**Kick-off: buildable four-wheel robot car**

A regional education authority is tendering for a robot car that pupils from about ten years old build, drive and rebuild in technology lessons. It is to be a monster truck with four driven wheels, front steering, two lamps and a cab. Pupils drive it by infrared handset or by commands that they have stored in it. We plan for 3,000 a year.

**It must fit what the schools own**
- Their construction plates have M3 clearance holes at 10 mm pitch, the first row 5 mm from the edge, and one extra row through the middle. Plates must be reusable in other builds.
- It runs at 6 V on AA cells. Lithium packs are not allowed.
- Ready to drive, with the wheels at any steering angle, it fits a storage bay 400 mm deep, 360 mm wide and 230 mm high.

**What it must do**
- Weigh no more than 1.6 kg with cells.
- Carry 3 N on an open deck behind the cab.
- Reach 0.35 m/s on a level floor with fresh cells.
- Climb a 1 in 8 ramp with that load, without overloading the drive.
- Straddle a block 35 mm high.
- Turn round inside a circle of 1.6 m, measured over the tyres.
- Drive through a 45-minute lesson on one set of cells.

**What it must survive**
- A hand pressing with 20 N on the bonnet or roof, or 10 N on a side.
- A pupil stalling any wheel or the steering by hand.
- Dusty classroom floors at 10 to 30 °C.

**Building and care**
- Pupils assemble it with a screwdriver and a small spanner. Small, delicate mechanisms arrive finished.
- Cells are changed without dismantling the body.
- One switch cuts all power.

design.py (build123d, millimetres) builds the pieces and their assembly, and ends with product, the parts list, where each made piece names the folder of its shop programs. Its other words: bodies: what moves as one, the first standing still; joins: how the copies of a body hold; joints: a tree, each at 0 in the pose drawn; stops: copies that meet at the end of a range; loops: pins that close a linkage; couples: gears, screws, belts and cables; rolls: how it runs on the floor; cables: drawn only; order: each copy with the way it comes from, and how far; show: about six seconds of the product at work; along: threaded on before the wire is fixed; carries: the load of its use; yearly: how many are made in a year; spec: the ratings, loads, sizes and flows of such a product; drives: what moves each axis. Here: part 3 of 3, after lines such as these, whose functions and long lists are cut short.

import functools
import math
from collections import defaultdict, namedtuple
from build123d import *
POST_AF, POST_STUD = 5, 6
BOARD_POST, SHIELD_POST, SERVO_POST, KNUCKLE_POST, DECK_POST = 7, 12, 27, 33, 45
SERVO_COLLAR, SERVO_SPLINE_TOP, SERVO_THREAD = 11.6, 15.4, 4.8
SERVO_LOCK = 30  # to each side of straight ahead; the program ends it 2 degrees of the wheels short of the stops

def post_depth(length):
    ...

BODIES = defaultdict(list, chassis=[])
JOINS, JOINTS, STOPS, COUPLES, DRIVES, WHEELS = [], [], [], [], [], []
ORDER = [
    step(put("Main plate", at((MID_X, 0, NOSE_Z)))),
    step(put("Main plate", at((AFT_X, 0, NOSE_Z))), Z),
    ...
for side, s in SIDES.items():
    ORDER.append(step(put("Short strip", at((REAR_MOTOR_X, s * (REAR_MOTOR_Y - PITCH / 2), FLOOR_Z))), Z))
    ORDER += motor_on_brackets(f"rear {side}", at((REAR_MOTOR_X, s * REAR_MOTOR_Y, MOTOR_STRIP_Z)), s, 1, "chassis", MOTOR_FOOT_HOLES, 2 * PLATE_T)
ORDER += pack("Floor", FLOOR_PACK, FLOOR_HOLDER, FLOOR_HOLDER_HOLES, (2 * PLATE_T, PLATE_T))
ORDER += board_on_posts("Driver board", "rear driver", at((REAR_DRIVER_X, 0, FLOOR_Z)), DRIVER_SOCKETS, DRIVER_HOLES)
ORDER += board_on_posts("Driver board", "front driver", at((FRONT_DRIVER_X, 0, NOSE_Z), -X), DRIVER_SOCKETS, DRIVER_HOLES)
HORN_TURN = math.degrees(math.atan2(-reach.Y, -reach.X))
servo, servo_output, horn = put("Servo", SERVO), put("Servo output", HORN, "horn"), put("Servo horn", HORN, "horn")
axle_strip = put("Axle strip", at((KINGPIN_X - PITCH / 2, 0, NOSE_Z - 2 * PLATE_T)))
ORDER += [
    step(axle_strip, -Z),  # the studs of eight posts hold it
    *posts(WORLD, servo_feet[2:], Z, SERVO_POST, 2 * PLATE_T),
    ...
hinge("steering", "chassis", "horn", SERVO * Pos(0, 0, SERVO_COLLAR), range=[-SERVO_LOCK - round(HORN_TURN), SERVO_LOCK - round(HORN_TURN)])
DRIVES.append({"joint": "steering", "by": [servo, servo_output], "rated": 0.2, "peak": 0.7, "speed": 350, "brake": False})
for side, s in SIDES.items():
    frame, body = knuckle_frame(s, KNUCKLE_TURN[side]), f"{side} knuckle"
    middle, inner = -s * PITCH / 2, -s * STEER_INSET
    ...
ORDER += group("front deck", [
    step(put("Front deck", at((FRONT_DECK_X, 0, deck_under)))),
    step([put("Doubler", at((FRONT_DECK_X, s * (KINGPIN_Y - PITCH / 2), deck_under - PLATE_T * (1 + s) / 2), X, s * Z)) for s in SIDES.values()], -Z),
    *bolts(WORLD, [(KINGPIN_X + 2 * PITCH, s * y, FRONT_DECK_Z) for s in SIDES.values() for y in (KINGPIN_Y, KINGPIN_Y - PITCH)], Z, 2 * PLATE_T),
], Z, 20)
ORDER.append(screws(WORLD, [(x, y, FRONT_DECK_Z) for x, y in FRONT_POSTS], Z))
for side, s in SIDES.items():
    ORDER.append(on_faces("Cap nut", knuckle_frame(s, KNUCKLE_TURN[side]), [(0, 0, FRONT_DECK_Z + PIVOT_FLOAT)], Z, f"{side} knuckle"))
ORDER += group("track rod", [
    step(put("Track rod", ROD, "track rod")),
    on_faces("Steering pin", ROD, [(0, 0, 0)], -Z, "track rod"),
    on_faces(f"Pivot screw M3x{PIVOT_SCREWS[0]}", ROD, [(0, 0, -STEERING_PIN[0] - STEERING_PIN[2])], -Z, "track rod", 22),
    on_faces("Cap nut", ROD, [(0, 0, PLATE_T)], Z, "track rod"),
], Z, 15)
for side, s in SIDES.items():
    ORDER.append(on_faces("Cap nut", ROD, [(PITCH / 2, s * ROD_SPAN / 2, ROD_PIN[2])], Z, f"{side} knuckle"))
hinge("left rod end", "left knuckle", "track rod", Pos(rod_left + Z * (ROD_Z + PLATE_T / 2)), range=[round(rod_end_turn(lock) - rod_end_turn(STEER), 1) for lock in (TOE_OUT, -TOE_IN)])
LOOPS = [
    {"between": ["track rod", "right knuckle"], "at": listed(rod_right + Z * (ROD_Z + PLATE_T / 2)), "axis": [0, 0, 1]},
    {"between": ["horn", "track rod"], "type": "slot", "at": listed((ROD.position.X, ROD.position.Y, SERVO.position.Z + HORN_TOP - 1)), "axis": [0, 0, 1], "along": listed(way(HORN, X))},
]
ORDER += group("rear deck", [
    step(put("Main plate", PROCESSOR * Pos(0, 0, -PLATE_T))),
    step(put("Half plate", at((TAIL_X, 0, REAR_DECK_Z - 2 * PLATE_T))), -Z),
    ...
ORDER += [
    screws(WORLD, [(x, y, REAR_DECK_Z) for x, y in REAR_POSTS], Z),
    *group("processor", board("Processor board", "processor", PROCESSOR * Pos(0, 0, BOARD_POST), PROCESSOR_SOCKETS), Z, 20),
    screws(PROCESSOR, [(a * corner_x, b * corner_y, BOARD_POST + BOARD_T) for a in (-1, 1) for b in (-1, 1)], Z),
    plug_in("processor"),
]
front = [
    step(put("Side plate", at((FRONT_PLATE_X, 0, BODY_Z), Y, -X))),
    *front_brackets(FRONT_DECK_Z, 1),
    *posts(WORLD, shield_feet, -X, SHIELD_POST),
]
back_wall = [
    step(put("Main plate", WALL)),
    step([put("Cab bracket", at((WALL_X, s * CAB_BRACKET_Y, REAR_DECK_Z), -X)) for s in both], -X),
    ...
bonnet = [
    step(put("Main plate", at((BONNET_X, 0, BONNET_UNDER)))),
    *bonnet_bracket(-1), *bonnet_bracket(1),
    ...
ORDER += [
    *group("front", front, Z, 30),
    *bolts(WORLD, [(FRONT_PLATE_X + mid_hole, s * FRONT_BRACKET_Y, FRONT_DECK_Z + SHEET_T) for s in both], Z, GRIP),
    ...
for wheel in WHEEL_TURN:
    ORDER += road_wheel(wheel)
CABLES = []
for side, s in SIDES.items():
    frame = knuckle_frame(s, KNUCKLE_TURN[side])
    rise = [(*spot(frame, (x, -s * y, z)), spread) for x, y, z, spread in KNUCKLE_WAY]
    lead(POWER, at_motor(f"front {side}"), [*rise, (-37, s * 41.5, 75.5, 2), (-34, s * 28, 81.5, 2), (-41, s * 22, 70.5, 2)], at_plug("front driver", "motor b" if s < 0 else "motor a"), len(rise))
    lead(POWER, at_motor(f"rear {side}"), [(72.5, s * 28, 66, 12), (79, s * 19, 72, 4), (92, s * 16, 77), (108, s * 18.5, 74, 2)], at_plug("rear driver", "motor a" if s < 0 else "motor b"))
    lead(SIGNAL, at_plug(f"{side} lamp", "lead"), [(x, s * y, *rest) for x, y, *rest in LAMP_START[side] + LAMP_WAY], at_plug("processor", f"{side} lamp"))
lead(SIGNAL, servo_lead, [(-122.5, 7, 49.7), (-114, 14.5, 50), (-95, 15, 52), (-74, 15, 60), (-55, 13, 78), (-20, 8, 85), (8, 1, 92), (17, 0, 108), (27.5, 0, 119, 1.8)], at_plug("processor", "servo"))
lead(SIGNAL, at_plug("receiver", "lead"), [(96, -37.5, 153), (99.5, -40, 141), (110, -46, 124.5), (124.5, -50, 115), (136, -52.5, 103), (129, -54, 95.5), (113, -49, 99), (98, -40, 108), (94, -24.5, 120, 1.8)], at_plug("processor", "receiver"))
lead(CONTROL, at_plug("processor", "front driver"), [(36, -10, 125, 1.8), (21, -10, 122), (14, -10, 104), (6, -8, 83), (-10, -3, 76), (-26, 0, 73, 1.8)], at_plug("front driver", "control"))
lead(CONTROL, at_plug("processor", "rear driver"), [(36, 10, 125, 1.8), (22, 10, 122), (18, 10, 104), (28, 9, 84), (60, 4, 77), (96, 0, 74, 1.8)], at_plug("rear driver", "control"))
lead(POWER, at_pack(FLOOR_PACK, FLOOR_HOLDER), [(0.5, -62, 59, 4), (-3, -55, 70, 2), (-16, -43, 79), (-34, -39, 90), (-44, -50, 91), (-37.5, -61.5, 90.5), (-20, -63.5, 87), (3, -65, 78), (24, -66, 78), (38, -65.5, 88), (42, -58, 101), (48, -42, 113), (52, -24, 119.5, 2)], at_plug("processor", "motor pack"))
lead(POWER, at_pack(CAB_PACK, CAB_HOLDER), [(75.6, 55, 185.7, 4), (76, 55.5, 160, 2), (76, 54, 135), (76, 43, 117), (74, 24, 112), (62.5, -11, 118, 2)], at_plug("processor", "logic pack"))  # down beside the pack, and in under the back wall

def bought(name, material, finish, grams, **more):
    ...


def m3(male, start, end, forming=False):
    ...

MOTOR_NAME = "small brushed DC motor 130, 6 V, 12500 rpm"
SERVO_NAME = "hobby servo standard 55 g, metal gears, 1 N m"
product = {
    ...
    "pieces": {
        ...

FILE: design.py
        **{f"Post {n}": bought(f"male-female hexagon standoff M3 x {n} + 6, 5 across flats, nickel-plated brass", "brass", "nickel", round(0.18 * n, 1), threads=[m3(True, 0, -POST_STUD), m3(False, n, n - post_depth(n))])
           for n in (BOARD_POST, SHIELD_POST, SERVO_POST, KNUCKLE_POST, DECK_POST)},
        "Spacer": bought("round spacer M3 x 8, bore 3.2, outside 6, nylon", "pa6", "#2a62c8 plastic", 0.2),
        "Bush": bought("sintered bronze bush 6 x 10 x 10", "sintered bronze SINT-A50, oil-soaked", "bronze", 3.3),
        "Motor": bought(MOTOR_NAME, "steel", "zinc steel", 16.6),
        "Motor shaft": bought(MOTOR_NAME, "steel", "steel", 0.3),
        "Capacitor": bought("ceramic disc capacitor 100 nF 50 V", "ceramic, tinned copper legs", "#c8842a plastic", 0.2),
        "Servo": bought(SERVO_NAME, "pa6, glass-filled", "black plastic", 53.8),
        "Servo output": bought(SERVO_NAME, "brass", "brass", 1.2, threads=[m3(False, SERVO_SPLINE_TOP, SERVO_SPLINE_TOP - SERVO_THREAD)]),
        "Floor holder": bought("battery holder 4 x AA, 2 x 2 in line, 108 x 32 x 15, leads, 6 V", "black plastic", "black plastic", 12),
        "Floor contacts": bought("battery holder 4 x AA, 2 x 2 in line, 108 x 32 x 15, leads, 6 V", "spring steel, nickel plated", "nickel", 1, flexible=True),
        "Cab holder": bought("battery holder 4 x AA, side by side, 58 x 62 x 15, leads, 6 V", "black plastic", "black plastic", 13),
        "Cab contacts": bought("battery holder 4 x AA, side by side, 58 x 62 x 15, leads, 6 V", "spring steel, nickel plated", "nickel", 2, flexible=True),
        **{f"Socket {n}": bought(f"JST XH board socket B{n}B-XH-A, {n} poles, 3 A", "pa66, tinned brass pins", "black plastic", 0.12 * n) for n in (2, 3, 6)},
        "Lamp socket": bought("JST XH side-entry board socket S3B-XH-A, 3 poles, 3 A", "pa66, tinned brass pins", "black plastic", 0.4),
        **{f"Plug {n}": bought(f"JST XH plug XHP-{n} with crimp contacts, {n} poles, 3 A", "pa66, tinned bronze contacts", "black plastic", 0.1 * n) for n in (2, 3, 6)},
        "Servo socket": bought("JST PH board socket B3B-PH-K-S, 3 poles, 2 A", "pa66, tinned brass pins", "black plastic", 0.2),
        "Servo plug": bought("JST PH plug PHR-3 with crimp contacts, 3 poles, 2 A", "pa66, tinned bronze contacts", "black plastic", 0.2),
    },
    "bodies": dict(BODIES),
    "joins": JOINS,
    "joints": sorted(JOINTS, key=lambda joint: joint["on"] != "chassis"),
    "stops": STOPS,
    "loops": LOOPS,
    "couples": COUPLES,
    "drives": DRIVES,
    "rolls": {"along": [-1, 0, 0], "wheels": WHEELS},
    # Motor rail: floor pack, 4 x AA, 6 V, 0.8 A running and 2.4 A with all four motors stalled; two-wire lead to the processor board,
    #   through its 1.5 A resettable fuse and a transistor that the power switch turns on. A diode across each rail trips its fuse if the cells are reversed.
    # Logic rail: cab pack, 4 x AA, 6 V, 0.15 A, and no drive hangs on it; two-wire lead, 0.35 A resettable fuse and switched transistor; a regulator gives 5 V.
    # The rails' fuses guard against shorts, and each drive's own fuse against a stall.
    # Front and rear motors: one DRV8847 board an axle, 0.7 A steady a channel; a 0.25 A resettable fuse (trips at 0.5 A) and a two-wire lead to each motor,
    #   and a six-wire lead (motor rail, ground, four inputs) from the processor board to each driver. Both inputs high brake a motor.
    # Servo: motor rail through a 0.5 A resettable fuse (trips at 1 A), and one timer output, three wires; its PH plug bears 2 A, and the servo stalls at 1.5 A.
    # Lamps: 5 V and one output each, three wires. Remote receiver: 5 V and an interrupt input, three wires.
    # There are no brakes, encoders or stop button: the power switch cuts both rails.
    "cables": CABLES,
    "order": ORDER,
    "show": [
        {"light": True, "seconds": 0.5},
        {"move": {"steering": -round(HORN_TURN)}, "seconds": 0.7},
        {"move": {"roll": 300}, "seconds": 1.8},
        {"move": {"steering": -SERVO_LOCK - round(HORN_TURN)}, "seconds": 0.8},
        {"move": {"steering": SERVO_LOCK - round(HORN_TURN)}, "seconds": 1},
        {"move": {"steering": 0, "roll": 0}, "seconds": 1.8},
    ],
    "carries": [{"on": ["Half plate-1"], "newtons": 3}],
    "spec": {"grams": 1600, "size": [310, None, 205], "volts": 6},
}
